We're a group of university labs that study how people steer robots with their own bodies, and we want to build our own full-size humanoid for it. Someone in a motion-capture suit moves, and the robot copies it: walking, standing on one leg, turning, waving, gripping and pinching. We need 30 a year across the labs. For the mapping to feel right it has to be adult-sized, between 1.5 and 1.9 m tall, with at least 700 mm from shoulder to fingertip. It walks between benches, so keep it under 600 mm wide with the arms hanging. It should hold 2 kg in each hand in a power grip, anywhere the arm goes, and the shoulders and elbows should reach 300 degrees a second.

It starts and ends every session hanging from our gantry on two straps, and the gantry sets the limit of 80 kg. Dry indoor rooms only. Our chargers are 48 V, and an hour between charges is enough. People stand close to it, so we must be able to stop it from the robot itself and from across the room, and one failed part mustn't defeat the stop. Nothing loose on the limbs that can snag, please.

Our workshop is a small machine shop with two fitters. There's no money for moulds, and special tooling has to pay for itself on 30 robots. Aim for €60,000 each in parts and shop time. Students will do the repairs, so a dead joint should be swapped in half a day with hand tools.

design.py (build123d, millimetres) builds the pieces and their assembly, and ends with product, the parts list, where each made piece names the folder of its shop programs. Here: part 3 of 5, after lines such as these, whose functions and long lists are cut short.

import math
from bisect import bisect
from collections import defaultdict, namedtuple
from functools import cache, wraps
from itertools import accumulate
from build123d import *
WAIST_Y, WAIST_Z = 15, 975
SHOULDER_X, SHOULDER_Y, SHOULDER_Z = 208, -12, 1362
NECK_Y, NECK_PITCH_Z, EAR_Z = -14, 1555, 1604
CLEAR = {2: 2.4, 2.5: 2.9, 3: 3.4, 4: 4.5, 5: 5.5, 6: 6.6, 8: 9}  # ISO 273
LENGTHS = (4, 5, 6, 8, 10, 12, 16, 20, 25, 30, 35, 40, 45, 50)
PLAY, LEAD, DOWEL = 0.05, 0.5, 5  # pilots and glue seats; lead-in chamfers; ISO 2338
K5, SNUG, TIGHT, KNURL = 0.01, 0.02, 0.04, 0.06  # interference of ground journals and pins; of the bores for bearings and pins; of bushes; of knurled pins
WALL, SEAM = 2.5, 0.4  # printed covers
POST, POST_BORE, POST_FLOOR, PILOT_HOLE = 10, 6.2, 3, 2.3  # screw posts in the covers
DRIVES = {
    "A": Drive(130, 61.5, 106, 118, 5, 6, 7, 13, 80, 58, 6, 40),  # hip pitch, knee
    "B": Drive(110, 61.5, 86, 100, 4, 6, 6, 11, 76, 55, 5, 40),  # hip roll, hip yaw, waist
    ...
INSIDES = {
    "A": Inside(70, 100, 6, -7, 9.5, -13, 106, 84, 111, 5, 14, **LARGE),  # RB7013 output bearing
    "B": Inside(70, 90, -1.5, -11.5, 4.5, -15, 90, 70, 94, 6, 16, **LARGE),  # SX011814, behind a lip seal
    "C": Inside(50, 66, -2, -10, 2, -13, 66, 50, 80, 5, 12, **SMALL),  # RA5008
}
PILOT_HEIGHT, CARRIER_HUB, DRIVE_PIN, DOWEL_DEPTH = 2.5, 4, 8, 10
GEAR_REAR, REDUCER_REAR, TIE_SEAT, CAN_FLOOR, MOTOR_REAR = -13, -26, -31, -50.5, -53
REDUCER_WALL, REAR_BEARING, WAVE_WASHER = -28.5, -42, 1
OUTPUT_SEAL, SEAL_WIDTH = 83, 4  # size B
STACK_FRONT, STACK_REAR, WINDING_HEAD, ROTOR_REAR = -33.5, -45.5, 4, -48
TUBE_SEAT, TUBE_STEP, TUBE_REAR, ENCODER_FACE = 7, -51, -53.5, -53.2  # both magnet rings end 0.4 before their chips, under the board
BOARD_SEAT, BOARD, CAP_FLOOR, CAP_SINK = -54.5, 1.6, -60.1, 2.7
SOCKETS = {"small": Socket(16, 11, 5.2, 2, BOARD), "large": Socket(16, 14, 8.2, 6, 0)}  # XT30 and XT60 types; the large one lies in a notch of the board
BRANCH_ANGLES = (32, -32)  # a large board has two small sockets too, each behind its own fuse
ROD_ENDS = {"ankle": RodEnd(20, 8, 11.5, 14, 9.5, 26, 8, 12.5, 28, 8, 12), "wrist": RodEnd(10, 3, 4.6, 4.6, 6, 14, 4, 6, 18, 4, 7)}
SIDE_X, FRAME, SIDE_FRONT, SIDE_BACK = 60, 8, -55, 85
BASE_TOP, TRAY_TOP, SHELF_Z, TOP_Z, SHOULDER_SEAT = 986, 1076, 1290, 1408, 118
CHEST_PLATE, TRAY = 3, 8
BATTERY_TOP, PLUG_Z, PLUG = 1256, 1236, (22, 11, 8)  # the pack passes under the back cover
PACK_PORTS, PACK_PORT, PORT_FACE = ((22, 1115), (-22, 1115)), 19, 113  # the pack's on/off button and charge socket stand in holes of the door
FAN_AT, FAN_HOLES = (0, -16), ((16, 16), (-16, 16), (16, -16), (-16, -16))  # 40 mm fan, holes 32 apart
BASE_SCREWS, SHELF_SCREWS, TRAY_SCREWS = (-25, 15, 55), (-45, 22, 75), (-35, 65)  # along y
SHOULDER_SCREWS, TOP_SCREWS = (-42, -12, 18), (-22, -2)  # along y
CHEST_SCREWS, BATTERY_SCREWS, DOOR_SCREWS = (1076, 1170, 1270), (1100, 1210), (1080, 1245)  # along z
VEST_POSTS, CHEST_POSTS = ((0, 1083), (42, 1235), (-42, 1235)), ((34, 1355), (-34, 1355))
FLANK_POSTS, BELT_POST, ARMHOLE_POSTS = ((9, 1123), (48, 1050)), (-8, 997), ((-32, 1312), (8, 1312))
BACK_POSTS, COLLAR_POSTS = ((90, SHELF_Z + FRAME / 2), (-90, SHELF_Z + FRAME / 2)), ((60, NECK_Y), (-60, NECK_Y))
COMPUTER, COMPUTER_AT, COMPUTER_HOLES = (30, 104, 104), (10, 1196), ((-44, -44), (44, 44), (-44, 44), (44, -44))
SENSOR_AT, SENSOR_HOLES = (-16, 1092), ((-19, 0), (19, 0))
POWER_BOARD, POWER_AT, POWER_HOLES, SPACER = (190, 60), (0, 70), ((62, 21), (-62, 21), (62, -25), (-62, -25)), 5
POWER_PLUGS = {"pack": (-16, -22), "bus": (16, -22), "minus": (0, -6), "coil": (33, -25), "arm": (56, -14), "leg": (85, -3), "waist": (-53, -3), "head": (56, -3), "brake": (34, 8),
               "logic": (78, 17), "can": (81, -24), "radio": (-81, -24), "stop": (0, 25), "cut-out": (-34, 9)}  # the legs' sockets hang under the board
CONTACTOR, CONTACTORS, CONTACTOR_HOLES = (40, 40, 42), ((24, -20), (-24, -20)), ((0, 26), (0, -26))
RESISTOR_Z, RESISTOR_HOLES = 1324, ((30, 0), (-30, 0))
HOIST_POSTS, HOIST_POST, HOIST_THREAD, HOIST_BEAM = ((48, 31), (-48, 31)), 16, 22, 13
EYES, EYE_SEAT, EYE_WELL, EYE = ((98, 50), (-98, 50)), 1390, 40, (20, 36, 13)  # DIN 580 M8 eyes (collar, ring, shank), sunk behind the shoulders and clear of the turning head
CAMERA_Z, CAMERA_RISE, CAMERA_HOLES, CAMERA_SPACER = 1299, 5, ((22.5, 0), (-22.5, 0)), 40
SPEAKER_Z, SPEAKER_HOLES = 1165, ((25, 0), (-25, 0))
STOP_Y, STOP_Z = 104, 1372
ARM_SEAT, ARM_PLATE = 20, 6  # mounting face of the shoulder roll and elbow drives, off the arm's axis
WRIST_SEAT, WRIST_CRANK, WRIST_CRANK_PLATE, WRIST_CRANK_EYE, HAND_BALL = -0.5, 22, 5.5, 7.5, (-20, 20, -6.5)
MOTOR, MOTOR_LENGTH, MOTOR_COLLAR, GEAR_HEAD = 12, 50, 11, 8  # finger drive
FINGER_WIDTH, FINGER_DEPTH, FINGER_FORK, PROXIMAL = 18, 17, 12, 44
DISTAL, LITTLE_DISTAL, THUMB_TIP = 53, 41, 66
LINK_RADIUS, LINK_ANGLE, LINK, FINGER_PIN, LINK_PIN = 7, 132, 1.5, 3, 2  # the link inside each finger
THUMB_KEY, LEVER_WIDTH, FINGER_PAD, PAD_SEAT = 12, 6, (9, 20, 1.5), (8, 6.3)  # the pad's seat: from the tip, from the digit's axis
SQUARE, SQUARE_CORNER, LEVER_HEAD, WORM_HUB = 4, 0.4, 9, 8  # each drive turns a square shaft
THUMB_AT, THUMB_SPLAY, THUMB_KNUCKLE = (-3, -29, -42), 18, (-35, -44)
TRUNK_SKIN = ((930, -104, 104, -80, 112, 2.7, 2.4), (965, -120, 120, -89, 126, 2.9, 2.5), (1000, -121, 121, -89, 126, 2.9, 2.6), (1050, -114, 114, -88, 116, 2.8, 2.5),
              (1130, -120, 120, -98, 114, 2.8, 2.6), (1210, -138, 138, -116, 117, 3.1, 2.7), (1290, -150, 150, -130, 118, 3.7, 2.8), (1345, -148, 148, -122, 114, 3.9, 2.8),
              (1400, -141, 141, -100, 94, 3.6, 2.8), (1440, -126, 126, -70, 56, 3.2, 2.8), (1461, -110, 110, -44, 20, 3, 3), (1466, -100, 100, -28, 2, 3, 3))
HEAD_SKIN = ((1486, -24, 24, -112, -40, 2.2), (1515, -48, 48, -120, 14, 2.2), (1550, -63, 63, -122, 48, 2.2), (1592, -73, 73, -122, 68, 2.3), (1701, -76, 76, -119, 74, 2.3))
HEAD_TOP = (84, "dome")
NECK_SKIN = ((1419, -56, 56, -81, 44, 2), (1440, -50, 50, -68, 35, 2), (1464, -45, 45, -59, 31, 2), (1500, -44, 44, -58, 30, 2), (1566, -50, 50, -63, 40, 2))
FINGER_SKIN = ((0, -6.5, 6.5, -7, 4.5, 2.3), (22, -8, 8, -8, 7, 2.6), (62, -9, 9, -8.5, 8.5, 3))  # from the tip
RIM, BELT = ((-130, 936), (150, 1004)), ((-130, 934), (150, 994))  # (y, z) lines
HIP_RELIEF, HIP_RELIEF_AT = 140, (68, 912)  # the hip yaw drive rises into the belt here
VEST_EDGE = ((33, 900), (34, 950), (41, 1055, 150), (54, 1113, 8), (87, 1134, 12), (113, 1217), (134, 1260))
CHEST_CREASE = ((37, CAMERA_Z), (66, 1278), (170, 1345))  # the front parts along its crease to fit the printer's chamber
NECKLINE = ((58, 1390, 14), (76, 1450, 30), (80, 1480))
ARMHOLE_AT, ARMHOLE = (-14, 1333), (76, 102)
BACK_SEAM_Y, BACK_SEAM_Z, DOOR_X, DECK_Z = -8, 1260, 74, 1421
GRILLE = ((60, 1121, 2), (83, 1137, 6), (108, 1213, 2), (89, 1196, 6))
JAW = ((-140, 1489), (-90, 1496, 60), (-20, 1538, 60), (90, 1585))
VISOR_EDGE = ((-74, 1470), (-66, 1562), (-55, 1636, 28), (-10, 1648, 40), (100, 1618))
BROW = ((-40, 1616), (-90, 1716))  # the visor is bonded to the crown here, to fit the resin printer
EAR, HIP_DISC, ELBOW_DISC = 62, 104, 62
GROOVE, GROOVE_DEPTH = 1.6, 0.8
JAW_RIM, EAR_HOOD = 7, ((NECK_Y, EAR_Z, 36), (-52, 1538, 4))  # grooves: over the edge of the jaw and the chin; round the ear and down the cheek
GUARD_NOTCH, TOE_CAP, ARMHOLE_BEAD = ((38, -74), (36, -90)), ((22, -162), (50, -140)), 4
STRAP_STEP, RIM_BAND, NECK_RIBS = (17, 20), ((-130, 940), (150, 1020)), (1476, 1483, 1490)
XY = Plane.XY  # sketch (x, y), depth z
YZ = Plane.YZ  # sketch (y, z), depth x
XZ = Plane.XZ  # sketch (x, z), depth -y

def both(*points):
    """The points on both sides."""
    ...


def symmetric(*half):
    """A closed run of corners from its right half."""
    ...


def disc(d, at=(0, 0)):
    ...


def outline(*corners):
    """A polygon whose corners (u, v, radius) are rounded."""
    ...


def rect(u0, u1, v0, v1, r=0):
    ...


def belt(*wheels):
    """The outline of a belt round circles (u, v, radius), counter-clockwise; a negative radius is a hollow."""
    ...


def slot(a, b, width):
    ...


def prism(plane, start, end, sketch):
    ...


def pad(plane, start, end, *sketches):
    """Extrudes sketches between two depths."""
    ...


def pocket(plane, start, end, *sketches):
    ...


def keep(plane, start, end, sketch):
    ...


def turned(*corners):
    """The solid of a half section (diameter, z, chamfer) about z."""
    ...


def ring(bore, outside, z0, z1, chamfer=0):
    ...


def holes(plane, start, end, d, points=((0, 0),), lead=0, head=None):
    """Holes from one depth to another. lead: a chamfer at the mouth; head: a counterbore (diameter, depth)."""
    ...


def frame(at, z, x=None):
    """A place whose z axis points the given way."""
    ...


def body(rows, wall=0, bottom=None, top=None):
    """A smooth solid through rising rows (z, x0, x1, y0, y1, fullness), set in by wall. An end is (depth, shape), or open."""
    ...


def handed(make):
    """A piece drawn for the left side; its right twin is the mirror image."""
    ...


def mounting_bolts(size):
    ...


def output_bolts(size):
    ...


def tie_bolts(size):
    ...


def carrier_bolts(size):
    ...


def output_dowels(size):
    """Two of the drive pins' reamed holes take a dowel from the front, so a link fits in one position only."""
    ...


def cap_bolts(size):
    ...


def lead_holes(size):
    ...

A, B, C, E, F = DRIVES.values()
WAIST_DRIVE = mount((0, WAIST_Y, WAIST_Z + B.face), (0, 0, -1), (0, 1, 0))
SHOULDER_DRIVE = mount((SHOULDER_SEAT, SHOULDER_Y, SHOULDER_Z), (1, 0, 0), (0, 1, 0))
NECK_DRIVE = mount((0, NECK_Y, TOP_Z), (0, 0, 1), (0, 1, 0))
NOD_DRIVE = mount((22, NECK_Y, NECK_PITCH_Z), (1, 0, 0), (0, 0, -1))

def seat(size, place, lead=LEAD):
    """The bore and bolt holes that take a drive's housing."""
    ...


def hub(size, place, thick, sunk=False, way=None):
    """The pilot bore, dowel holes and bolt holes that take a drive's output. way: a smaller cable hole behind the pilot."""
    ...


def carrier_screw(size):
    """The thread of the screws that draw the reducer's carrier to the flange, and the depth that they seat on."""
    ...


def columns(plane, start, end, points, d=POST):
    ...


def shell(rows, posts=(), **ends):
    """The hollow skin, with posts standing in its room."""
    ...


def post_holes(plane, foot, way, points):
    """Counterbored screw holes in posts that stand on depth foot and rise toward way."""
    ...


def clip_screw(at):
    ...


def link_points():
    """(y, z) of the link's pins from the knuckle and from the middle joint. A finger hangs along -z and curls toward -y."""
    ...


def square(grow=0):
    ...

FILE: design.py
def make_square_shaft(length):
    with BuildPart() as piece:
        pad(XY, 0, length, square(SNUG))
        chamfer(piece.edges().group_by(Axis.Z)[0] + piece.edges().group_by(Axis.Z)[-1], 0.3)
    return piece.part


def make_finger_drive():
    with BuildPart() as piece:
        add(turned((0, MOTOR_COLLAR - 1.5), (MOTOR + 2, MOTOR_COLLAR - 1.5), (MOTOR + 2, MOTOR_COLLAR), (MOTOR - PLAY, MOTOR_COLLAR), (MOTOR - PLAY, MOTOR_LENGTH, LEAD), (0, MOTOR_LENGTH)))
        pad(YZ, -GEAR_HEAD / 2, GEAR_HEAD / 2, belt((0, 0, 5.5), (5, MOTOR_COLLAR - 1, 0), (-5, MOTOR_COLLAR - 1, 0), (*link_points()[0], 2.6)))
        holes(YZ, -5, 5, WORM_HUB + 0.1)
        holes(YZ, -5, 5, LINK_PIN, link_points()[:1])
    return piece.part


def make_finger_wheel():
    with BuildPart() as piece:
        add(YZ.location * ring(0, WORM_HUB, -GEAR_HEAD / 2 - 0.1, GEAR_HEAD / 2 + 0.1))
        pocket(YZ, -5, 5, square())
    return piece.part


def make_proximal_phalanx():
    w, d, fork = FINGER_WIDTH / 2, FINGER_DEPTH / 2, FINGER_FORK / 2 + 0.2
    with BuildPart() as piece:
        pad(XY, 6, -PROXIMAL - 9, rect(-w, w, -d, d, 4.5))
        keep(YZ, -w, w, belt((0, 0, 5.4), (-5.6, -12, 3), (-5.6, 10 - PROXIMAL, 3), (0, -PROXIMAL, 5.4), (4, 3 - PROXIMAL, 4.6), (4.6, -9, 4)))
        pocket(XY, 9, -PROXIMAL - 9, rect(-fork, fork, -6.4, 6.4, 0.5))
        pocket(YZ, -fork, fork, outline((-9, -15), (9, -7.5), (9, 9), (-9, 9)), outline((-9, 16 - PROXIMAL), (-9, -PROXIMAL - 9), (9, -PROXIMAL - 9), (9, 10 - PROXIMAL)))
        pocket(YZ, -w, w, square())
        holes(YZ, -w, w, FINGER_PIN, [(0, -PROXIMAL)])
    return piece.part


def pad_outline(grow=0):
    w, long = FINGER_PAD[0] / 2 + grow, FINGER_PAD[1] + grow
    return rect(-w, w, -grow, long, 4 + grow)


def fingertip(length, start):
    """The rounded end of a digit, from start below its joint to its tip, with the seat of its pad."""
    rows = tuple((z - length, *rest) for z, *rest in FINGER_SKIN)
    return (body(rows, bottom=(9, "dome")) & prism(XY, -start, -length - 1, rect(-12, 12, -12, 12))) - prism(XZ, PAD_SEAT[1], 12, Pos(0, PAD_SEAT[0] - length) * pad_outline(0.2))


def make_finger_pad():
    with BuildPart() as piece:
        pad(XY, 0, FINGER_PAD[2], pad_outline())
    return piece.part


def make_finger_lever(stock=0):
    """Takes the torque off the square knuckle pin and hands it to the middle pin. stock: what the laser leaves for the broach."""
    with BuildPart() as piece:
        pad(XY, 0, LINK, belt((0, 0, LEVER_HEAD / 2), (0, -PROXIMAL, LEVER_WIDTH / 2)))
        pocket(XY, 0, LINK, square(-stock))
        holes(XY, 0, LINK, FINGER_PIN, [(0, -PROXIMAL)])
    return piece.part


def make_thumb_key(stock=0):
    """Sits on a thumb joint's square pin, and in a channel of the printed cheek."""
    with BuildPart() as piece:
        pad(XY, 0, LINK, belt((0, 0, LEVER_HEAD / 2), (0, -THUMB_KEY, LEVER_WIDTH / 2)))
        pocket(XY, 0, LINK, square(-stock))
    return piece.part


def key_channel():
    head = LEVER_HEAD / 2 + PLAY
    return belt((0, 9, head), (0, 0, head), (0, -THUMB_KEY, LEVER_WIDTH / 2 + PLAY), (0, 0, head))


def make_distal_phalanx(length=DISTAL):
    pin = link_points()[1]
    with BuildPart() as piece:
        add(fingertip(length, 8.5))
        pad(YZ, -GEAR_HEAD / 2, GEAR_HEAD / 2, belt((0, 0, 5), (-5, -10, 1), (6, -10, 1), (*pin, 2.7)))
        pad(YZ, -GEAR_HEAD / 2 - 0.4, GEAR_HEAD / 2 + 0.4, disc(4.4))
        holes(YZ, -7, 7, FINGER_PIN + 0.3)
        holes(YZ, -7, 7, LINK_PIN, [pin])
    return piece.part


def finger_link_length():
    (py, pz), (qy, qz) = link_points()
    return math.hypot(qy - py, qz - pz - PROXIMAL)


def make_finger_link():
    with BuildPart() as piece:
        pad(YZ, -LINK / 2, LINK / 2, belt((0, 0, 2.5), (-7.6, -7, -6), (-7.6, 7 - finger_link_length(), -6), (0, -finger_link_length(), 2.5), (7.6, 7 - finger_link_length(), -6), (7.6, -7, -6)))
        holes(YZ, -1, 1, LINK_PIN + PLAY, [(0, 0), (0, -finger_link_length())])
    return piece.part


THUMB = Pos(0, *THUMB_KNUCKLE) * Rot(-THUMB_SPLAY, 0, 0) * Rot(0, 0, 180)  # the thumb's knuckle, from its swing axis


def make_thumb_base():
    rows = ((MOTOR_COLLAR, -8.5, 8.5, -8.5, 8.5, 2.4), (30, -9.5, 9.5, -9, 16, 2.6), (MOTOR_LENGTH + 6, -9.5, 9.5, -9, 14, 2.8))
    with BuildPart() as piece:
        add(THUMB * body(rows, top=(7, "dome")))
        for s in (1, -1):
            pad(XY, s * (GEAR_HEAD / 2 + 0.3), s * (GEAR_HEAD / 2 + 4), belt((0, 0, 5.8), (-6, -15, 1), (6, -15, 1)))
        pocket(XY, -GEAR_HEAD / 2 - 0.3, GEAR_HEAD / 2 + 0.3, disc(20))
        holes(Plane(THUMB), MOTOR_COLLAR - 1, MOTOR_LENGTH + 0.5, MOTOR + 0.1)
        holes(Plane(THUMB), MOTOR_LENGTH, MOTOR_LENGTH + 9, 3)  # way of the lead
        pocket(XY, -GEAR_HEAD / 2, -GEAR_HEAD / 2 - 0.3 - LINK, key_channel())
        pocket(XY, -9, 9, square())
    return piece.part


def make_thumb_tip():
    w, fork = FINGER_WIDTH / 2, GEAR_HEAD / 2 + 0.3
    with BuildPart() as piece:
        add(fingertip(THUMB_TIP, 7))
        for s in (1, -1):
            pad(YZ, s * fork, s * (w - 1), belt((0, 0, 5.8), (-5, -9, 0.5), (5, -9, 0.5)))
        pocket(YZ, -fork, fork, outline((-12, -12), (2, -6.5), (2, 0), (-12, 0)))
        for s in (1, -1):
            pocket(YZ, s * fork, s * (fork + LINK), key_channel())
        pocket(YZ, -w, w, square())
    return piece.part


# ---------------------------------------------------------------- trunk frame, drawn in place
SIDE_MIDDLE, SHELF_TOP = SIDE_X + FRAME / 2, SHELF_Z + FRAME
SHOULDER_MIDDLE = SHOULDER_SEAT + FRAME / 2


def shifted(points, centre):
    return [(u + centre[0], v + centre[1]) for u, v in points]


def make_base_plate():
    with BuildPart() as piece:
        pad(XY, BASE_TOP - B.plate, BASE_TOP, rect(-SIDE_X - FRAME, SIDE_X + FRAME, WAIST_Y - 58, WAIST_Y + 58, 8))
        seat("B", WAIST_DRIVE)
        holes(XY, BASE_TOP, BASE_TOP - B.plate, CLEAR[4], both(*((SIDE_MIDDLE, y) for y in BASE_SCREWS)))
    return piece.part


def make_side_plate():
    """The same plate stands on both sides, about x = 0."""
    t = FRAME / 2
    with BuildPart() as piece:
        pad(YZ, -t, t, outline((WAIST_Y - 52, BASE_TOP), (WAIST_Y + 52, BASE_TOP), (SIDE_BACK, TRAY_TOP - 32, 20), (SIDE_BACK, SHELF_Z), (SIDE_FRONT, SHELF_Z), (SIDE_FRONT, TRAY_TOP - 32, 20)))
        pocket(YZ, -t, t, rect(8, 64, 1012, 1042, 9), rect(-28, -4, 1014, 1060, 9), rect(22, 64, 1086, 1116, 9), rect(-42, -2, 1106, 1130, 9), rect(-22, 42, 1140, 1268, 12))
        pocket(YZ, -t, t, rect(-37, 66, 1164, 1228, 12))
        pocket(YZ, -t, t, slot((24, 1062), (50, 1062), 13))  # way of the leg's lead
        holes(XY, BASE_TOP, BASE_TOP + 14, 4, [(0, y) for y in BASE_SCREWS])  # M4
        holes(XY, SHELF_Z, SHELF_Z - 14, 4, [(0, y) for y in SHELF_SCREWS])  # M4
        holes(XZ, -SIDE_FRONT, -SIDE_FRONT - 13, 4, [(0, z) for z in CHEST_SCREWS])  # M4
        holes(XZ, -SIDE_BACK, 13 - SIDE_BACK, 4, [(0, z) for z in BATTERY_SCREWS])  # M4
        holes(XZ, -SIDE_BACK, 10 - SIDE_BACK, 3, [(0, z) for z in DOOR_SCREWS])  # M3
        holes(YZ, t, -t, CLEAR[4], [(y, TRAY_TOP - TRAY / 2) for y in TRAY_SCREWS])
        holes(YZ, t, -t, 3, [*FLANK_POSTS, BELT_POST, *shifted(COMPUTER_HOLES, COMPUTER_AT), *shifted(SENSOR_HOLES, SENSOR_AT)])  # M3
    return piece.part


def make_battery_tray():
    with BuildPart() as piece:
        pad(XY, TRAY_TOP - TRAY, TRAY_TOP, rect(-SIDE_X, SIDE_X, SIDE_FRONT + 6, SIDE_BACK - 6))
        pocket(XY, TRAY_TOP - TRAY, TRAY_TOP, rect(-40, 40, -32, 62, 14))
        for s in (1, -1):
            holes(YZ, s * SIDE_X, s * (SIDE_X - 13), 4, [(y, TRAY_TOP - TRAY / 2) for y in TRAY_SCREWS])  # M4
    return piece.part


def make_chest_plate():
    face, w = -SIDE_FRONT, SIDE_X + FRAME
    with BuildPart() as piece:
        pad(XZ, face, face + CHEST_PLATE, outline(*symmetric((w + 2, 1064, 6), (w + 2, 1282, 6), (52, 1300, 10), (52, 1366, 8))))
        pocket(XZ, face, face + CHEST_PLATE, rect(-46, 46, 1090, 1134, 10), rect(-28, 28, 1200, 1275, 10))
        holes(XZ, face, face + CHEST_PLATE, CLEAR[4], both(*((SIDE_MIDDLE, z) for z in CHEST_SCREWS)))
        holes(XZ, face, face + CHEST_PLATE, CLEAR[3], [*VEST_POSTS, *CHEST_POSTS, *shifted(CAMERA_HOLES, (0, CAMERA_Z + CAMERA_RISE))])
        holes(XZ, face, face + CHEST_PLATE, 3, shifted(SPEAKER_HOLES, (0, SPEAKER_Z)) + shifted(RESISTOR_HOLES, (0, RESISTOR_Z)))  # M3
    return piece.part


def make_shelf():
    w = SHOULDER_SEAT + FRAME
    with BuildPart() as piece:
        pad(XY, SHELF_Z, SHELF_TOP, outline(*symmetric((w, SIDE_FRONT, 4), (w, 34, 10), (100, SIDE_BACK, 4), (76, SIDE_BACK, 6), (72, 97, 6))))
        pocket(XY, SHELF_Z, SHELF_TOP, rect(76, 110, -38, 40, 9), rect(-110, -76, -38, 40, 9), rect(-35, 35, 11, 78, 9))
        pocket(XY, SHELF_Z, SHELF_TOP, *(rect(x - 11, x + 11, y - 8, y + 5.5, 5.2) for x, y in shifted(both(POWER_PLUGS["leg"]), POWER_AT)))
        holes(XY, SHELF_TOP, SHELF_Z, CLEAR[4], both(*((SIDE_MIDDLE, y) for y in SHELF_SCREWS)), head=(7.5, 4.2))
        holes(XY, SHELF_TOP, SHELF_Z, CLEAR[4], both(*((SHOULDER_MIDDLE, y) for y in SHOULDER_SCREWS)))
        holes(XY, SHELF_TOP, SHELF_Z, 3, shifted(POWER_HOLES, POWER_AT))  # M3
        holes(XY, SHELF_TOP, SHELF_Z, 4, [p for at in CONTACTORS for p in shifted(CONTACTOR_HOLES, at)])  # M4
        holes(XY, SHELF_TOP, SHELF_Z, CLEAR[8], HOIST_POSTS)
        holes(XZ, -SIDE_BACK, 10 - SIDE_BACK, 3, BACK_POSTS)  # M3
    return piece.part


def make_shoulder_plate():
    """About the drive's axis, which is y = 0."""
    y, x = SHOULDER_Y, SHOULDER_SEAT
    place = Pos(0, -y, 0) * SHOULDER_DRIVE
    with BuildPart() as piece:
        pad(YZ, x, x + FRAME, belt((0, SHOULDER_Z, C.outside / 2 + 2), (-38, SHELF_TOP, 0), (38, SHELF_TOP, 0), (0, SHOULDER_Z, C.outside / 2 + 2), (16, TOP_Z, 0), (-16, TOP_Z, 0)))
        holes(Plane(place), FRAME, C.plate, C.outside)
        seat("C", place)
        holes(XY, SHELF_TOP, SHELF_TOP + 12, 4, [(SHOULDER_MIDDLE, v - y) for v in SHOULDER_SCREWS])  # M4
        holes(XY, TOP_Z, TOP_Z - 16, 3, [(SHOULDER_MIDDLE - 1.5, v - y) for v in TOP_SCREWS])  # M3
        holes(YZ, x + FRAME, x, 3, [(v - y, z) for v, z in ARMHOLE_POSTS])  # M3
    return piece.part


def make_top_plate():
    w, (x, y) = SHOULDER_SEAT + FRAME - 1, HOIST_POSTS[0]
    with BuildPart() as piece:
        pad(XY, TOP_Z, TOP_Z + E.plate, outline(*symmetric((40, NECK_Y - 30, 20), (w, SHOULDER_Y - 16, 3), (w, SHOULDER_Y + 16, 3), (x + 8, y + 13, 14), (x - 12, y + 13, 10), (22, NECK_Y + 32, 10))))
        seat("E", NECK_DRIVE)
        holes(XY, TOP_Z, TOP_Z + E.plate, CLEAR[8], HOIST_POSTS)
        holes(XY, TOP_Z + E.plate, TOP_Z, CLEAR[3], both(*((SHOULDER_MIDDLE - 1.5, y) for y in TOP_SCREWS)))
        holes(XY, TOP_Z + E.plate, TOP_Z, 3, COLLAR_POSTS)  # M3
    return piece.part


def hoist_post_section():
    top = EYE_SEAT - HOIST_BEAM - SHELF_TOP
    return ((0, top), (HOIST_POST, top, LEAD), (HOIST_POST, 0, LEAD), (0, 0))


def make_hoist_post():
    """Leads the hoist beam's load down to the shelf."""
    with BuildPart() as piece:
        add(turned(*hoist_post_section()))
        top = hoist_post_section()[0][1]
        holes(XY, 0, HOIST_THREAD, 8)  # M8
        holes(XY, top, top - HOIST_THREAD, 8)  # M8
    return piece.part


def make_hoist_beam():
    """Carries the lifting eyes outboard of the head. It lies on the two posts, and the top plate steadies it through spacers."""
    (x, y), (eye_x, eye_y), r = HOIST_POSTS[0], EYES[0], EYE[0] / 2
    with BuildPart() as piece:
        pad(XY, EYE_SEAT - HOIST_BEAM, EYE_SEAT, outline(*symmetric((x - 28, y - 7, 20), (x, y - 13, 20), (eye_x + r + 3, eye_y - 6, 9), (eye_x + r - 4, eye_y + r + 3, 9), (x, y + 13, 20), (x - 28, y + 7, 20))))
        holes(XY, EYE_SEAT, EYE_SEAT - HOIST_BEAM, CLEAR[8], HOIST_POSTS)
        holes(XY, EYE_SEAT, EYE_SEAT - HOIST_BEAM, 8, EYES)  # M8
    return piece.part


def make_lifting_eye():
    collar, outside, shank = EYE
    with BuildPart() as piece:
        add(turned((0, 6), (collar - 6, 6), (collar, 3), (collar, 0), (8, 0), (8, -shank, 1), (0, -shank)))
        with Locations((0, 0, outside / 2 + 2)):
            Torus((outside + collar) / 4, (outside - collar) / 4, rotation=(90, 0, 0))
    return piece.part


def make_power_board():
    w, d = (v / 2 for v in POWER_BOARD)
    with BuildPart() as piece:
        pad(XY, 0, BOARD, rect(-w, w, -d, d, 3))
        holes(XY, 0, BOARD, 3.2, POWER_HOLES)
    return piece.part


# ---------------------------------------------------------------- bought electrics
def make_unit(size, flange, bolts, bolt, r=3):
    """A boxed unit standing on z = 0 with a mounting flange (length, width, thickness)."""
    with BuildPart() as piece:
        pad(XY, 0, size[2], rect(-size[0] / 2, size[0] / 2, -size[1] / 2, size[1] / 2, r))
        pad(XY, 0, flange[2], rect(-flange[0] / 2, flange[0] / 2, -flange[1] / 2, flange[1] / 2, 2))
        if bolts:
            holes(XY, 0, flange[2], CLEAR[bolt], bolts)
    return piece.part


def make_battery():
    with BuildPart() as piece:
        pad(XZ, -SIDE_BACK, -SIDE_FRONT - 5, rect(1 - SIDE_X, SIDE_X - 1, TRAY_TOP, BATTERY_TOP, 6))
        pad(XZ, -SIDE_BACK, -SIDE_BACK - 3, rect(-SIDE_X - FRAME, SIDE_X + FRAME, BATTERY_SCREWS[0] - 12, BATTERY_SCREWS[1] + 12, 4))
        pad(XZ, -SIDE_BACK - 3, -SIDE_BACK - 16, rect(-40, 40, 1140, 1152, 3))  # grip
        holes(XZ, -SIDE_BACK, -SIDE_BACK - 3, CLEAR[4], both(*((SIDE_MIDDLE, z) for z in BATTERY_SCREWS)))
        pocket(XZ, -SIDE_BACK, PLUG[2] - SIDE_BACK, plug_outline())
        pad(XZ, -SIDE_BACK - 3, -PORT_FACE, *(disc(PACK_PORT, p) for p in PACK_PORTS))
        for port, depth in zip(PACK_PORTS, (0.8, 9)):  # the button, the socket
            holes(XZ, -PORT_FACE, depth - PORT_FACE, PACK_PORT - 6, [port])
    return piece.part


def plug_outline(grip=0):
    w, h = PLUG[0] / 2 + grip, PLUG[1] / 2 + grip
    return outline((-w, PLUG_Z - h, 1), (w, PLUG_Z - h, 5), (w, PLUG_Z + h, 5), (-w, PLUG_Z + h, 1))  # keyed by its round end


def make_battery_plug():
    with BuildPart() as piece:
        pad(XZ, -SIDE_BACK, PLUG[2] - SIDE_BACK - 0.5, plug_outline(SNUG))
        pad(XZ, -SIDE_BACK, -SIDE_BACK - 12, rect(-13, 13, PLUG_Z - 8, PLUG_Z + 14, 3))
    return piece.part


def make_computer():
    high, wide, _ = COMPUTER
    with BuildPart() as piece:
        pad(XY, 0, 3, rect(-wide / 2, wide / 2, -wide / 2, wide / 2, 5))
        pad(XY, 3, high - 8, rect(-wide / 2 + 14, wide / 2 - 14, -wide / 2, wide / 2, 3))
        pad(XY, high - 8, high, *(rect(x - 1, x + 1, -46, 46) for x in range(-32, 33, 8)))  # fins
        pad(XY, high - 8, high, *(disc(7, p) for p in shifted(FAN_HOLES, FAN_AT)))
        holes(XY, high, high - 8, 3, shifted(FAN_HOLES, FAN_AT))  # M3
        holes(XY, 0, 3, CLEAR[3], COMPUTER_HOLES)
    return piece.part


def make_fan():
    with BuildPart() as piece:
        pad(XY, 0, 10, rect(-20, 20, -20, 20, 3))
        pocket(XY, 0, 10, disc(38) - disc(18))
        pad(XY, 0, 1.5, rect(-19.5, 19.5, -1, 1), rect(-1, 1, -19.5, 19.5))  # struts
        holes(XY, 0, 10, CLEAR[3], FAN_HOLES)
    return piece.part


def make_camera(width, depth, bolts):
    """Its back is z = 0, with two tapped holes."""
    with BuildPart() as piece:
        pad(XY, 0, depth, rect(-width / 2, width / 2, -12.5, 12.5, 9))
        holes(XY, depth, depth - 0.5, 8, [(x * width / 6, 0) for x in (-1.4, 0, 1.4)])  # lenses
        holes(XY, 0, 8, 3, bolts)
    return piece.part


def make_stop_button():
    with BuildPart() as piece:
        add(turned((0, -24), (15, -24), (15, -12), (16, -12), (16, 0), (22, 0), (22, 4), (12, 4), (12, 9), (30, 9), (30, 17, 4), (0, 17)))
    return piece.part

# ---------------------------------------------------------------- trunk covers
def above(line, lift=0):
    (y0, z0), (y1, z1) = line
    return outline((y0 - 20, z0 + lift), (y1 + 20, z1 + lift), (y1 + 20, 1600), (y0 - 20, 1600))


def armhole(grow=0):
    return Pos(*ARMHOLE_AT) * Face(Wire([Edge.make_ellipse(ARMHOLE[0] + grow, ARMHOLE[1] + grow)]))


def neckline(grow=0):
    return outline(*symmetric(*((x + grow, z - grow * (k == 0), *r) for k, (x, z, *r) in enumerate(NECKLINE))))


def vest_zone(grow):
    return outline(*symmetric(*((x + grow, *rest) for x, *rest in VEST_EDGE), (200, BACK_SEAM_Z), (200, 1600)))


def chest_zone(lift):
    return outline(*symmetric(*((x, z + lift) for x, z in CHEST_CREASE), (200, 1600)))


@cache
def trunk_shell():
    plate, side = CHEST_PLATE - SIDE_FRONT, SIDE_X + FRAME
    posts = columns(XZ, plate, 150, VEST_POSTS + CHEST_POSTS, 9) + columns(YZ, side, 170, FLANK_POSTS) + columns(YZ, -side, -170, FLANK_POSTS)
    posts += columns(XZ, -SIDE_BACK, -150, [*BACK_POSTS, *both(*((SIDE_MIDDLE, z) for z in DOOR_SCREWS))]) + [prism(XZ, 2.5 - STOP_Y, -150, disc(34, (0, STOP_Z)))]
    with BuildPart() as piece:
        shell(TRUNK_SKIN, posts, top=(2, "flat"))
        keep(YZ, -200, 200, above(RIM))
        for s in (1, -1):
            pocket(YZ, s * 100, s * 200, armhole())
            step = (armhole(STRAP_STEP[1]) - armhole(STRAP_STEP[0])) & rect(-150, 150, 1385, 1500)
            add(prism(YZ, s * 90, s * 200, step.face()) - body(TRUNK_SKIN, 0.8), mode=Mode.SUBTRACT)
        pocket(XZ, 150, -150, neckline())
        pocket(XZ, 100, 150, slot((-24, CAMERA_Z), (24, CAMERA_Z), 21))
    return piece.part


def make_chest_cover():
    plate = CHEST_PLATE - SIDE_FRONT
    with BuildPart() as piece:
        add(trunk_shell())
        keep(XZ, SEAM / 2 - BACK_SEAM_Y, 200, chest_zone(SEAM / 2))
        holes(XZ, plate, plate + 12, PILOT_HOLE, CHEST_POSTS)
    return piece.part


def make_vest():
    plate = CHEST_PLATE - SIDE_FRONT
    with BuildPart() as piece:
        add(trunk_shell())
        keep(XZ, 20, 200, vest_zone(-SEAM / 2))
        pocket(XZ, 0, 200, chest_zone(-SEAM / 2))
        for s in (1, -1):
            grille = prism(XZ, 60, 150, outline(*((s * x, *rest) for x, *rest in GRILLE)))
            add(grille - body(TRUNK_SKIN, 0.8), mode=Mode.SUBTRACT)
            pocket(XZ, 60, 150, *(slot((s * (75 + 3.4 * k), 1142 + 9.5 * k), (s * (81 + 3.3 * k), 1146 + 9.5 * k), 3.5) for k in range(6)))
        holes(XZ, plate, plate + 12, PILOT_HOLE, VEST_POSTS)
    return piece.part


@handed
def make_flank():
    with BuildPart() as piece:
        add(trunk_shell())
        add((body(TRUNK_SKIN, -1.2) & prism(YZ, 0, 200, (above(RIM) - above(RIM_BAND)).face())) - body(TRUNK_SKIN, 1.2))
        keep(XZ, -200, 200, rect(SEAM / 2, 200, 900, BACK_SEAM_Z - SEAM / 2))
        pocket(XZ, 20, 200, vest_zone(SEAM / 2))
        pocket(XZ, -60, -200, rect(-DOOR_X - SEAM, DOOR_X + SEAM, TRAY_TOP - 8 - SEAM, 1300, 12))
        pocket(YZ, 100, 200, *(slot((-16, 1158 + 11.5 * k), (44, 1160 + 11.5 * k), 4.5) for k in range(4)))  # louvres
        post_holes(YZ, SIDE_X + FRAME, 1, FLANK_POSTS)
    return piece.part


def make_battery_door():
    with BuildPart() as piece:
        add(trunk_shell())
        keep(XZ, -60, -200, rect(-DOOR_X, DOOR_X, TRAY_TOP - 8, 1300, 12))
        pocket(XY, BACK_SEAM_Z - SEAM / 2, 1400, rect(-200, 200, 0, 200))
        pocket(XZ, -20, -200, *(slot((-35, z), (35, z), 4) for z in range(1180, 1231, 10)))
        holes(XZ, -20, -200, PACK_PORT + 1.5, PACK_PORTS)
        post_holes(XZ, -SIDE_BACK, -1, both(*((SIDE_MIDDLE, z) for z in DOOR_SCREWS)))
    return piece.part


def make_back_cover():
    with BuildPart() as piece:
        add(trunk_shell())
        keep(XZ, -SEAM / 2 - BACK_SEAM_Y, -200, rect(-200, 200, BACK_SEAM_Z + SEAM / 2, 1600))
        for x, y in EYES:  # wells for the lifting eyes, open to the back for the hooks
            add(prism(XY, EYE_SEAT + 0.5, 1480, slot((x, y), (x, 150), EYE_WELL + 2 * WALL)) & body(TRUNK_SKIN, WALL / 2))
            pocket(XY, EYE_SEAT + 0.5 + WALL, 1480, slot((x, y), (x, 150), EYE_WELL))
        holes(XY, EYE_SEAT, EYE_SEAT + 2 * WALL, EYE[0] + 2, EYES)
        pocket(XZ, -STOP_Y, -150, disc(31, (0, STOP_Z)))
        holes(XZ, 10 - STOP_Y, -STOP_Y, 16.4, [(0, STOP_Z)], head=(26, 10 - WALL))
        pocket(XZ, -90, -150, *(slot((s * 34, z), (s * 70, z), 4) for s in (1, -1) for z in range(1325, 1356, 10)))
        post_holes(XZ, -SIDE_BACK, -1, BACK_POSTS)
    return piece.part


def lining(posts, inset=WALL + 0.5):
    """A second skin, behind the covers."""
    add(body(TRUNK_SKIN, inset))
    add(body(TRUNK_SKIN, inset + WALL).cut(*posts), mode=Mode.SUBTRACT)


def make_waist_belt():
    side = SIDE_X + FRAME
    with BuildPart() as piece:
        lining(columns(YZ, side, 170, [BELT_POST]) + columns(YZ, -side, -170, [BELT_POST]))
        keep(YZ, -200, 200, above(BELT))
        pocket(YZ, -200, 200, above(RIM, 44), disc(HIP_RELIEF, HIP_RELIEF_AT))
        for s in (1, -1):
            post_holes(YZ, s * side, s, [BELT_POST])
    return piece.part


@handed
def make_armhole_panel():
    face = SHOULDER_SEAT + FRAME
    with BuildPart() as piece:
        lining(columns(YZ, face, 170, ARMHOLE_POSTS))
        keep(YZ, 90, 200, armhole(3))
        add((prism(YZ, 90, 200, (armhole(-1) - armhole(-1 - ARMHOLE_BEAD)).face()) & body(TRUNK_SKIN)) - body(TRUNK_SKIN, WALL + 1.5))
        pocket(YZ, 90, 200, disc(108, (SHOULDER_Y, SHOULDER_Z + 7)), slot((SHOULDER_Y - 10, TOP_Z), (SHOULDER_Y + 10, TOP_Z), 26))
        pocket(XY, EYE_SEAT, 1480, disc(EYE_WELL + 2 * WALL + 1, EYES[0]))
        post_holes(YZ, face, 1, ARMHOLE_POSTS)
    return piece.part


def make_collar():
    """The deck in the neckline, with the neck's column."""
    top = TOP_Z + E.plate
    with BuildPart() as piece:
        add(body(TRUNK_SKIN, WALL + 0.5))
        keep(XZ, -150, 150, neckline(WALL) & rect(-99, 99, 1300, 1460))
        add(prism(XZ, -150, 150, neckline()) & prism(XY, DECK_Z, 1500, rect(-99, 99, -150, 150)), mode=Mode.SUBTRACT)
        add(body(TRUNK_SKIN, 2 * WALL + 0.5) & prism(XY, 1300, DECK_Z - WALL, rect(-99, 99, -150, 150)), mode=Mode.SUBTRACT)
        add(body(NECK_SKIN))
        add(body(NECK_SKIN, WALL), mode=Mode.SUBTRACT)
        for z in NECK_RIBS:
            add(prism(XY, z - 1.5, z + 1.5, rect(-32, 32, -80, NECK_Y)) - body(NECK_SKIN, 0.9), mode=Mode.SUBTRACT)
        pocket(XY, top, DECK_Z, disc(100, (0, NECK_Y + 1)))
        pad(XY, top, DECK_Z - 1, *(disc(POST, p) for p in COLLAR_POSTS))
        holes(XY, DECK_Z + 6, top, CLEAR[3], COLLAR_POSTS, head=(POST_BORE, DECK_Z + 6 - top - POST_FLOOR))
        pocket(YZ, 0, 70, slot((NECK_Y, NECK_PITCH_Z), (NECK_Y, NECK_PITCH_Z + 30), 33))  # for the driver
    return piece.part


def make_neckline_panel():
    """A glossy window, bonded to the front of the collar."""
    with BuildPart() as piece:
        add(body(TRUNK_SKIN, WALL - 1.5))
        keep(XZ, 40, 150, neckline(-1) & rect(-99, 99, 1300, DECK_Z))
        add(body(TRUNK_SKIN, WALL + 0.5 - PLAY), mode=Mode.SUBTRACT)
    return piece.part


# ---------------------------------------------------------------- neck and head
NOD_SEAT = NOD_DRIVE.position.X
EAR_SEAT, EAR_FLOOR, BAR_END, HEAD_BAR = 68, 6, 46, 8
CATCH, CATCH_WIDTH, CATCH_WALL, BARB = 18, 12, 1.5, 0.6  # the ear caps snap on over the helmet's screws, and a ramp lets them go
HEAD_CAMERA, EAR_SCREWS = ((12, 0), (-12, 0)), ((NECK_Y + 7, EAR_Z), (NECK_Y - 7, EAR_Z))


def make_neck_bracket():
    face = TOP_Z + E.face
    with BuildPart() as piece:
        pad(XY, face, face + ARM_PLATE, belt((0, NECK_Y, 17), (NOD_SEAT + E.plate, NECK_Y - 17, 0), (NOD_SEAT + E.plate, NECK_Y + 17, 0)))
        pad(YZ, NOD_SEAT, NOD_SEAT + E.plate, belt((NECK_Y, NECK_PITCH_Z, E.outside / 2 + 1), (NECK_Y - 17, face + ARM_PLATE, 0), (NECK_Y + 17, face + ARM_PLATE, 0)))
        pocket(YZ, NOD_SEAT, NOD_SEAT + E.plate, slot((NECK_Y, 1448), (NECK_Y, 1510), 15))
        hub("E", NECK_DRIVE, ARM_PLATE)
        seat("E", NOD_DRIVE)
    return piece.part


def make_head_frame():
    x, t = NOD_SEAT + E.face, HEAD_BAR / 2
    with BuildPart() as piece:
        pad(YZ, x, x + E.plate, belt((NECK_Y, NECK_PITCH_Z, E.flange / 2), (NECK_Y + 13, EAR_Z - 16, 0), (NECK_Y + 13, EAR_Z - t, 0), (NECK_Y - 13, EAR_Z - t, 0), (NECK_Y - 13, EAR_Z - 16, 0)))
        pad(XY, EAR_Z - t, EAR_Z + t, rect(-BAR_END, BAR_END, NECK_Y - 13, NECK_Y + 13))
        fillet(piece.edges().filter_by(Axis.Y).sort_by_distance((x, NECK_Y, EAR_Z - t))[0], 6.5)
        hub("E", NOD_DRIVE, E.plate)
        holes(XZ, 13 - NECK_Y, -13 - NECK_Y, CLEAR[3], shifted(HEAD_CAMERA, (0, EAR_Z)))
        for s in (1, -1):
            holes(YZ, s * BAR_END, s * (BAR_END - 10), 3, EAR_SCREWS)  # M3
    return piece.part


def head_groove(sketch):
    add(prism(YZ, -100, 100, sketch) - body(HEAD_SKIN, GROOVE_DEPTH, top=HEAD_TOP), mode=Mode.SUBTRACT)


@cache
def head_shell():
    ears = [prism(YZ, s * foot, s * 100, sketch) for s in (1, -1) for foot, sketch in ((EAR_SEAT - 2, disc(EAR + 5, (NECK_Y, EAR_Z))), (EAR_SEAT - EAR_FLOOR, disc(2 * CATCH + 6, (NECK_Y, EAR_Z))), (BAR_END, slot(*EAR_SCREWS, POST)))]
    with BuildPart() as piece:
        shell(HEAD_SKIN, ears, top=HEAD_TOP)
        keep(YZ, -100, 100, outline(*JAW, (90, 1750), (-140, 1750)))
        head_groove(outline(*((y, z + JAW_RIM, *r) for y, z, *r in JAW), *((y, z + JAW_RIM + GROOVE, *r) for y, z, *r in reversed(JAW))))
    return piece.part


def visor_zone():
    return outline(*VISOR_EDGE, (100, 1750), (-150, 1750), (-150, 1470))


def face_zone():
    return outline((-150, 1470), (BROW[0][0], 1470), *BROW, (-150, BROW[1][1]))


def make_visor():
    with BuildPart() as piece:
        add(head_shell())
        keep(YZ, -100, 100, visor_zone() & face_zone())
    return piece.part


def make_crown():
    with BuildPart() as piece:
        add(head_shell())
        keep(YZ, -100, 100, visor_zone() - face_zone())
    return piece.part


def make_head_shell():
    with BuildPart() as piece:
        add(head_shell())
        pocket(YZ, -100, 100, visor_zone())
        head_groove(Pos(GROOVE, -GROOVE) * visor_zone() & rect(-90, 90, 1490, 1660))  # the seam round the visor and the crown
        head_groove((belt(*((y, z, r + GROOVE) for y, z, r in EAR_HOOD)) - belt(*EAR_HOOD)).face())
        for s in (1, -1):
            pocket(YZ, s * EAR_SEAT, s * 100, disc(EAR, (NECK_Y, EAR_Z)))
            pocket(YZ, s * EAR_SEAT, s * (EAR_SEAT - EAR_FLOOR), *(Pos(NECK_Y, EAR_Z) * Rot(0, 0, a) * rect(-CATCH_WIDTH / 2 - 0.3, CATCH_WIDTH / 2 + 0.3, CATCH - 2 * CATCH_WALL, CATCH + 0.2) for a in (0, 180)))
            post_holes(YZ, s * BAR_END, s, EAR_SCREWS)
    return piece.part


def make_ear_cap():
    tip, under = CATCH + 0.2 + BARB, -EAR_FLOOR - BARB
    catch = ((CATCH - CATCH_WALL, 3.6), (CATCH - CATCH_WALL, under - 2.5), (CATCH - 0.2, under - 2.5), (tip, under - 0.4), (tip, under), (CATCH, 0.2 - EAR_FLOOR), (CATCH, 3.6))
    with BuildPart() as piece:
        add(turned((0, 3.6), (42, 3.6), (42, 0), (EAR - 0.6, 0), (EAR - 0.6, 5.5, 1.2), (EAR - 9, 6.5), (EAR - 11, 5), (EAR - 15, 5), (EAR - 18, 7), (20, 8.3), (0, 8.5)))
        pad(YZ, -CATCH_WIDTH / 2, CATCH_WIDTH / 2, *(outline(*((s * u, v) for u, v in catch)) for s in (1, -1)))
    return piece.part


# ---------------------------------------------------------------- putting it together
X, Y, Z = Vector(1, 0, 0), Vector(0, 1, 0), Vector(0, 0, 1)
ORIGIN, TURN_OVER = Location(), Rot(0, 180, 0)


def spot(place, *point):
    return (place * Pos(*point)).position


def heading(place, way):
    return spot(place, *way) - place.position


def on(plane, depth, way=1):
    """The place at that depth of a sketch plane; way = -1 turns z round and mirrors u."""
    return plane.offset(depth).location * (ORIGIN if way > 0 else TURN_OVER)


def closing(gap, low, high):
    """The angle between low and high at which a linkage closes."""
    for _ in range(40):
        middle = (low + high) / 2
        low, high = (middle, high) if gap(low) * gap(middle) > 0 else (low, middle)
    return middle


def length_under(limit):
    return max(n for n in LENGTHS if n <= limit)


class Kit:
    """Gathers copies, bodies, joins, joints and cables. Limbs are laid out on the left; on side "R" all is mirrored."""

    def __init__(self):
        self.side, self.places, self.bodies = "L", defaultdict(list), {"pelvis": []}
        self.joins, self.joints, self.loops, self.couples, self.drives, self.cables, self.tools = ([] for _ in range(7))

    def world(self, v):
        return [round(c, 9) for c in (-v.X if self.side == "R" else v.X, v.Y, v.Z)]

    def put(self, piece, place, body, across="x"):
        """across: the axis along which a piece that serves both sides is symmetric."""
        if self.side == "R":
            plane = Plane(place)
            place = frame(self.world(plane.origin), Vector(self.world(plane.z_dir)) * (-1 if across == "z" else 1), Vector(self.world(plane.x_dir)) * (-1 if across == "x" else 1))
        self.places[piece].append(place)
        name = f"{piece}-{len(self.places[piece])}"
        self.bodies.setdefault(body, []).append(name)
        return name

    def step(self, copies, place=None, *moves):
        """One step of the order: the moves, in that frame, by which the copies would come out again."""
        copies, ways = [copies] if isinstance(copies, str) else list(copies), [heading(place, m) for m in moves]
        if len(ways) == 1:
            return {"put": copies, "from": self.world(ways[0].normalized()), "travel": round(ways[0].length, 1)}
        return {"put": copies, "path": [self.world(w) for w in ways]} if ways else {"put": copies}

    def group(self, name, steps, place, *moves):
        return [{"group": name, "steps": steps}, self.step("@" + name, place, *moves)]

    def screws(self, kind, d, length, plane, depth, points, body, way=1, travel=None):
        """Screws whose heads seat at that depth of the plane and face way."""
        names = [self.put(f"{kind} screw {'' if kind == 'Tapping' else 'M'}{d}x{length}", plane.location * Pos(*p, depth) * (ORIGIN if way > 0 else TURN_OVER), body) for p in points]
        return self.step(names, plane.location, Z * way * (travel or length + 2))

    def cover_screws(self, plane, foot, way, points, body, length=8, travel=60):
        return self.screws("Cap", 3, length, plane, foot + way * POST_FLOOR, points, body, way, travel)

    def join(self, a, b, how="press"):
        self.joins.append([a, b, how])

    def joint(self, name, parent, child, place, axis, limits=None, pose=0, kind="hinge"):
        way = Vector(self.world(heading(place, axis))) * (-1 if self.side == "R" else 1)
        self.bodies.setdefault(child, [])
        self.joints.append({"name": name, "type": kind, "on": parent, "moves": child, "at": self.world(place.position), "axis": list(way), **({"range": [round(v - pose, 1) for v in limits]} if limits else {})})

    def loop(self, a, b, place, axis=None):
        self.loops.append({"between": [a, b], "at": self.world(place.position), **({"axis": self.world(heading(place, axis))} if axis else {"type": "ball"})})

    def cable(self, d, *legs):
        """legs: (body, frame, corner, corner, ...). The corners are rounded to three diameters."""
        bodies, points = zip(*((body, spot(place, *p)) for body, place, *corners in legs for p in corners))
        spans = [b - a for a, b in zip(points, points[1:])]
        backs = [0, *(3.1 * d * math.tan(math.radians(a.get_angle(b)) / 2) for a, b in zip(spans, spans[1:])), 0]
        room = [span.length / max(a + b + 0.5, span.length) for span, a, b in zip(spans, backs, backs[1:])]
        through = [(bodies[0], points[0], spans[0])]
        for n, (before, after) in enumerate(zip(spans, spans[1:]), 1):
            back = backs[n] * min(room[n - 1], room[n])
            through += [(bodies[n], points[n] - before.normalized() * back, before), (bodies[n], points[n] + after.normalized() * back, after)]
        through.append((bodies[-1], points[-1], spans[-1]))
        self.cables.append({"d": d, "finish": "black rubber", "through": [[body, self.world(p), self.world(way.normalized())] for body, p, way in through]})


kit = Kit()

# size, reducer, ratio, rated and peak torque in N m, degrees a second. The motors work at 18 kPa of air-gap shear, 51 at their peak; a cycloidal stage passes 80%, a strain wave 65%.
GEARING = {"A": ("A", "Cycloid A", -41, 75, 220, 600), "B": ("B", "Cycloid B", -49, 64, 180, 540), "C": ("C", "Cycloid C", -45, 30, 75, 480), "D": ("C", "Strain wave D", -100, 34, 60, 390)}
REDUCER_PARTS = {"Cycloid": ("pin ring", "carrier", "eccentric"), "Strain": ("circular spline", "flexspline", "wave generator")}
SERVOS = {"E": (5, 12, 720), "F": (2, 5, 720)}


def module(joint, kind, place, out, fixed, moving, axis, drives=None, sense=1, twin=None, gain=1):
    """Builds a joint module. place, out: the frames of its housing and its output; drives: the joint that it works through a linkage, with that gain."""
    size, reducer, ratio, rated, peak, speed = GEARING[kind]
    d, i, rotor, k = DRIVES[size], INSIDES[size], f"{joint} rotor", kit
    series, (case_name, output_name, input_name), (bolt, seat_z) = i.series, REDUCER_PARTS[reducer.split()[0]], carrier_screw(size)
    gear_housing = k.put(f"Gear housing {size}", place, fixed)
    outer, inner = (k.put(f"Crossed roller {size} {part}", f * Pos(0, 0, i.race_rear), b) for part, f, b in (("outer", place, fixed), ("inner", out, moving)))
    flange, tube = k.put(f"Output flange {size}", out, moving), k.put(f"Cable tube {series}", out, moving)
    case, output, cam = k.put(f"{reducer} {case_name}", place, fixed), k.put(f"{reducer} {output_name}", out, moving), k.put(f"{reducer} {input_name}", place, rotor)
    washer = k.put(f"Wave washer {series}", place * Pos(0, 0, i.front_bearing - WAVE_WASHER), rotor)
    seals = [k.put("Output seal", place * Pos(0, 0, i.nose - SEAL_WIDTH), fixed)] if size == "B" else []  # the other sizes' bearings have their own
    dowels = [k.put(f"Output dowel {size}", out * Pos(*p, i.race_rear + CARRIER_HUB + DRIVE_PIN), moving) for p in output_dowels(size)]
    front, rear = ([k.put(f"Rotor bearing {series} {part}", place * Pos(0, 0, z), b) for part, b in (("outer", holder), ("inner", rotor))] for z, holder in ((i.front_bearing, moving), (REAR_BEARING, fixed)))
    shaft, magnets = k.put(f"Rotor shaft {series}", place, rotor), k.put(f"Rotor {kind}", place, rotor)
    housing, stator = k.put(f"Motor housing {size}", place, fixed), k.put(f"Stator {kind}", place, fixed)
    rotor_ring, output_ring = k.put(f"Rotor encoder ring {series}", place, rotor), k.put(f"Output encoder ring {series}", out * Pos(0, 0, ENCODER_FACE), moving)
    top = place * Pos(0, 0, BOARD_SEAT) * TURN_OVER
    board, grommet, cap = k.put(f"Driver board {series}", top, fixed), k.put(f"Drive grommet {series}", top, fixed), k.put(f"Drive cap {series}", place, fixed)
    outlets = [(series, 0), *(("small", a) for a in BRANCH_ANGLES if series == "large")]
    sockets = [k.put(f"Drive socket {n}", top * Rot(0, 0, a) * Pos(0, -i.board / 2 - SOCKETS[n].overhang, SOCKETS[n].rise), fixed) for n, a in outlets]
    # The rear bearing locates the rotor. The front one is pressed into the flange, and its inner ring slides on the shaft before the wave washer, which grease holds to it until the shaft is in.
    for a, b in ((outer, gear_housing), (inner, flange), (front[0], flange), (rear[1], shaft), *((seal, gear_housing) for seal in seals), *((dowel, flange) for dowel in dowels)):
        k.join(a, b)
    for a, b in ((cam, shaft), (rear[0], case), (magnets, shaft), (stator, housing), (rotor_ring, shaft), (tube, flange), (output_ring, tube), (grommet, board)):
        k.join(a, b, "glue")
    for socket in sockets:
        k.join(socket, board, "solder")
    for x, y in lead_holes(size):
        k.cable(PHASE_WIRE, (fixed, place, (x, y, STACK_REAR - WINDING_HEAD), (x, y, BOARD_SEAT)))
    k.joint(rotor, fixed, rotor, *axis)
    k.couples.append({"follows": rotor, "drive": joint, "ratio": sense * ratio, "between": [cam, output], "unit": True})
    k.drives.append({"joint": drives or joint, "by": [stator, magnets], "rated": int(rated * gain), "peak": int(peak * gain), "speed": speed, **({"with": twin} if twin else {})})
    back = lambda copies, travel: k.step(copies, place, -Z * travel)
    return [k.step(gear_housing), back([outer, inner], 22), *k.group(f"{joint} flange set", [k.step(flange), back(tube, 26), back(front, 62)], place, Z * 66), *(k.step(seal, place, Z * 16) for seal in seals),
            back(washer, 60), back([case, output, cam], 60),
            k.screws("Cap", bolt, length_under(seat_z - i.carrier), Plane(out), seat_z, carrier_bolts(size), moving, travel=28), k.step(dowels, place, Z * 14),
            *k.group(f"{joint} rotor set", [k.step(shaft), back(rear, 18), back(magnets, 20), back(rotor_ring, 5)], place, -Z * 62),
            *k.group(f"{joint} stator set", [k.step(housing), k.step(stator, place, Z * 26)], place, -Z * 30),
            k.screws("Cap", i.tie, 25, Plane(place), TIE_SEAT, tie_bolts(size), fixed, -1, 50), back(output_ring, 6),
            *k.group(f"{joint} board set", [k.step(board), back([grommet, *sockets], 5)], place, -Z * 10), back(cap, 15),
            k.screws("Cap", 2.5, 8, Plane(place), CAP_SINK - d.length, cap_bolts(size), fixed, -1, 14)]


def servo(joint, size, place, out, fixed, moving, twin=None):
    rated, peak, speed = SERVOS[size]
    pair, times = [kit.put(f"Servo {size} case", place, fixed), kit.put(f"Servo {size} output", out, moving)], round(2 * HAND_BALL[1] / WRIST_CRANK, 1) if twin else 1
    kit.drives.append({"joint": joint, "by": pair, "rated": rated * times, "peak": peak * times, "speed": speed, **({"with": twin} if twin else {})})
    return pair


def mounting(size, place, body):
    d = DRIVES[size]
    return kit.screws("Cap", d.bolt, length_under(d.plate + (24 if size in INSIDES else 6)), Plane(place), d.plate, mounting_bolts(size), body)


def bolting(size, out, thick, body, kind="Cap", travel=None):
    d = DRIVES[size]
    return kit.screws(kind, d.out_bolt, length_under(thick + (2.5 * d.out_bolt if size in INSIDES else 7)), Plane(out), d.face + thick, output_bolts(size), body, travel=travel)


def pushrod(name, kind, piece, upper, lower, crank, link):
    """A rod between two balls; upper and lower are the balls' frames, z along their bolts."""
    r, k, along, body = ROD_ENDS[kind], kit, (upper.position - lower.position).normalized(), f"{name} rod"
    foot = frame(lower.position + along * (r.length - r.engaged), along)
    steps = [k.step(k.put(piece, foot, body))]
    for ball, way, carrier in ((upper, 1, crank), (lower, -1, link)):
        bolt = heading(ball, Z)
        end = frame(ball.position, along * way, bolt - along * bolt.dot(along))
        steps += [k.step(k.put(f"Lock nut M{r.thread}", end * Pos(0, 0, -r.length) * TURN_OVER, body), end, Z * 20),
                  k.step([k.put(f"{kind.title()} rod end", end, body), k.put(f"{kind.title()} rod ball", ball, carrier)], end, Z * 15)]
    k.joint(body, crank, body, frame(upper.position, along), Z, kind="ball")
    k.loop(body, link, lower)
    return steps


def cable_clip(link, x, way, at, body):
    """A clip for the leads at (y, z), on a face at x that looks along way."""
    place = link * frame((x, *clip_screw(at)), X * way, Y)
    return [kit.step(kit.put("Cable clip", place, body, "y"), place, Z * 12), kit.screws("Cap", 3, 8, Plane(place), 2, [(0, 0)], body)]
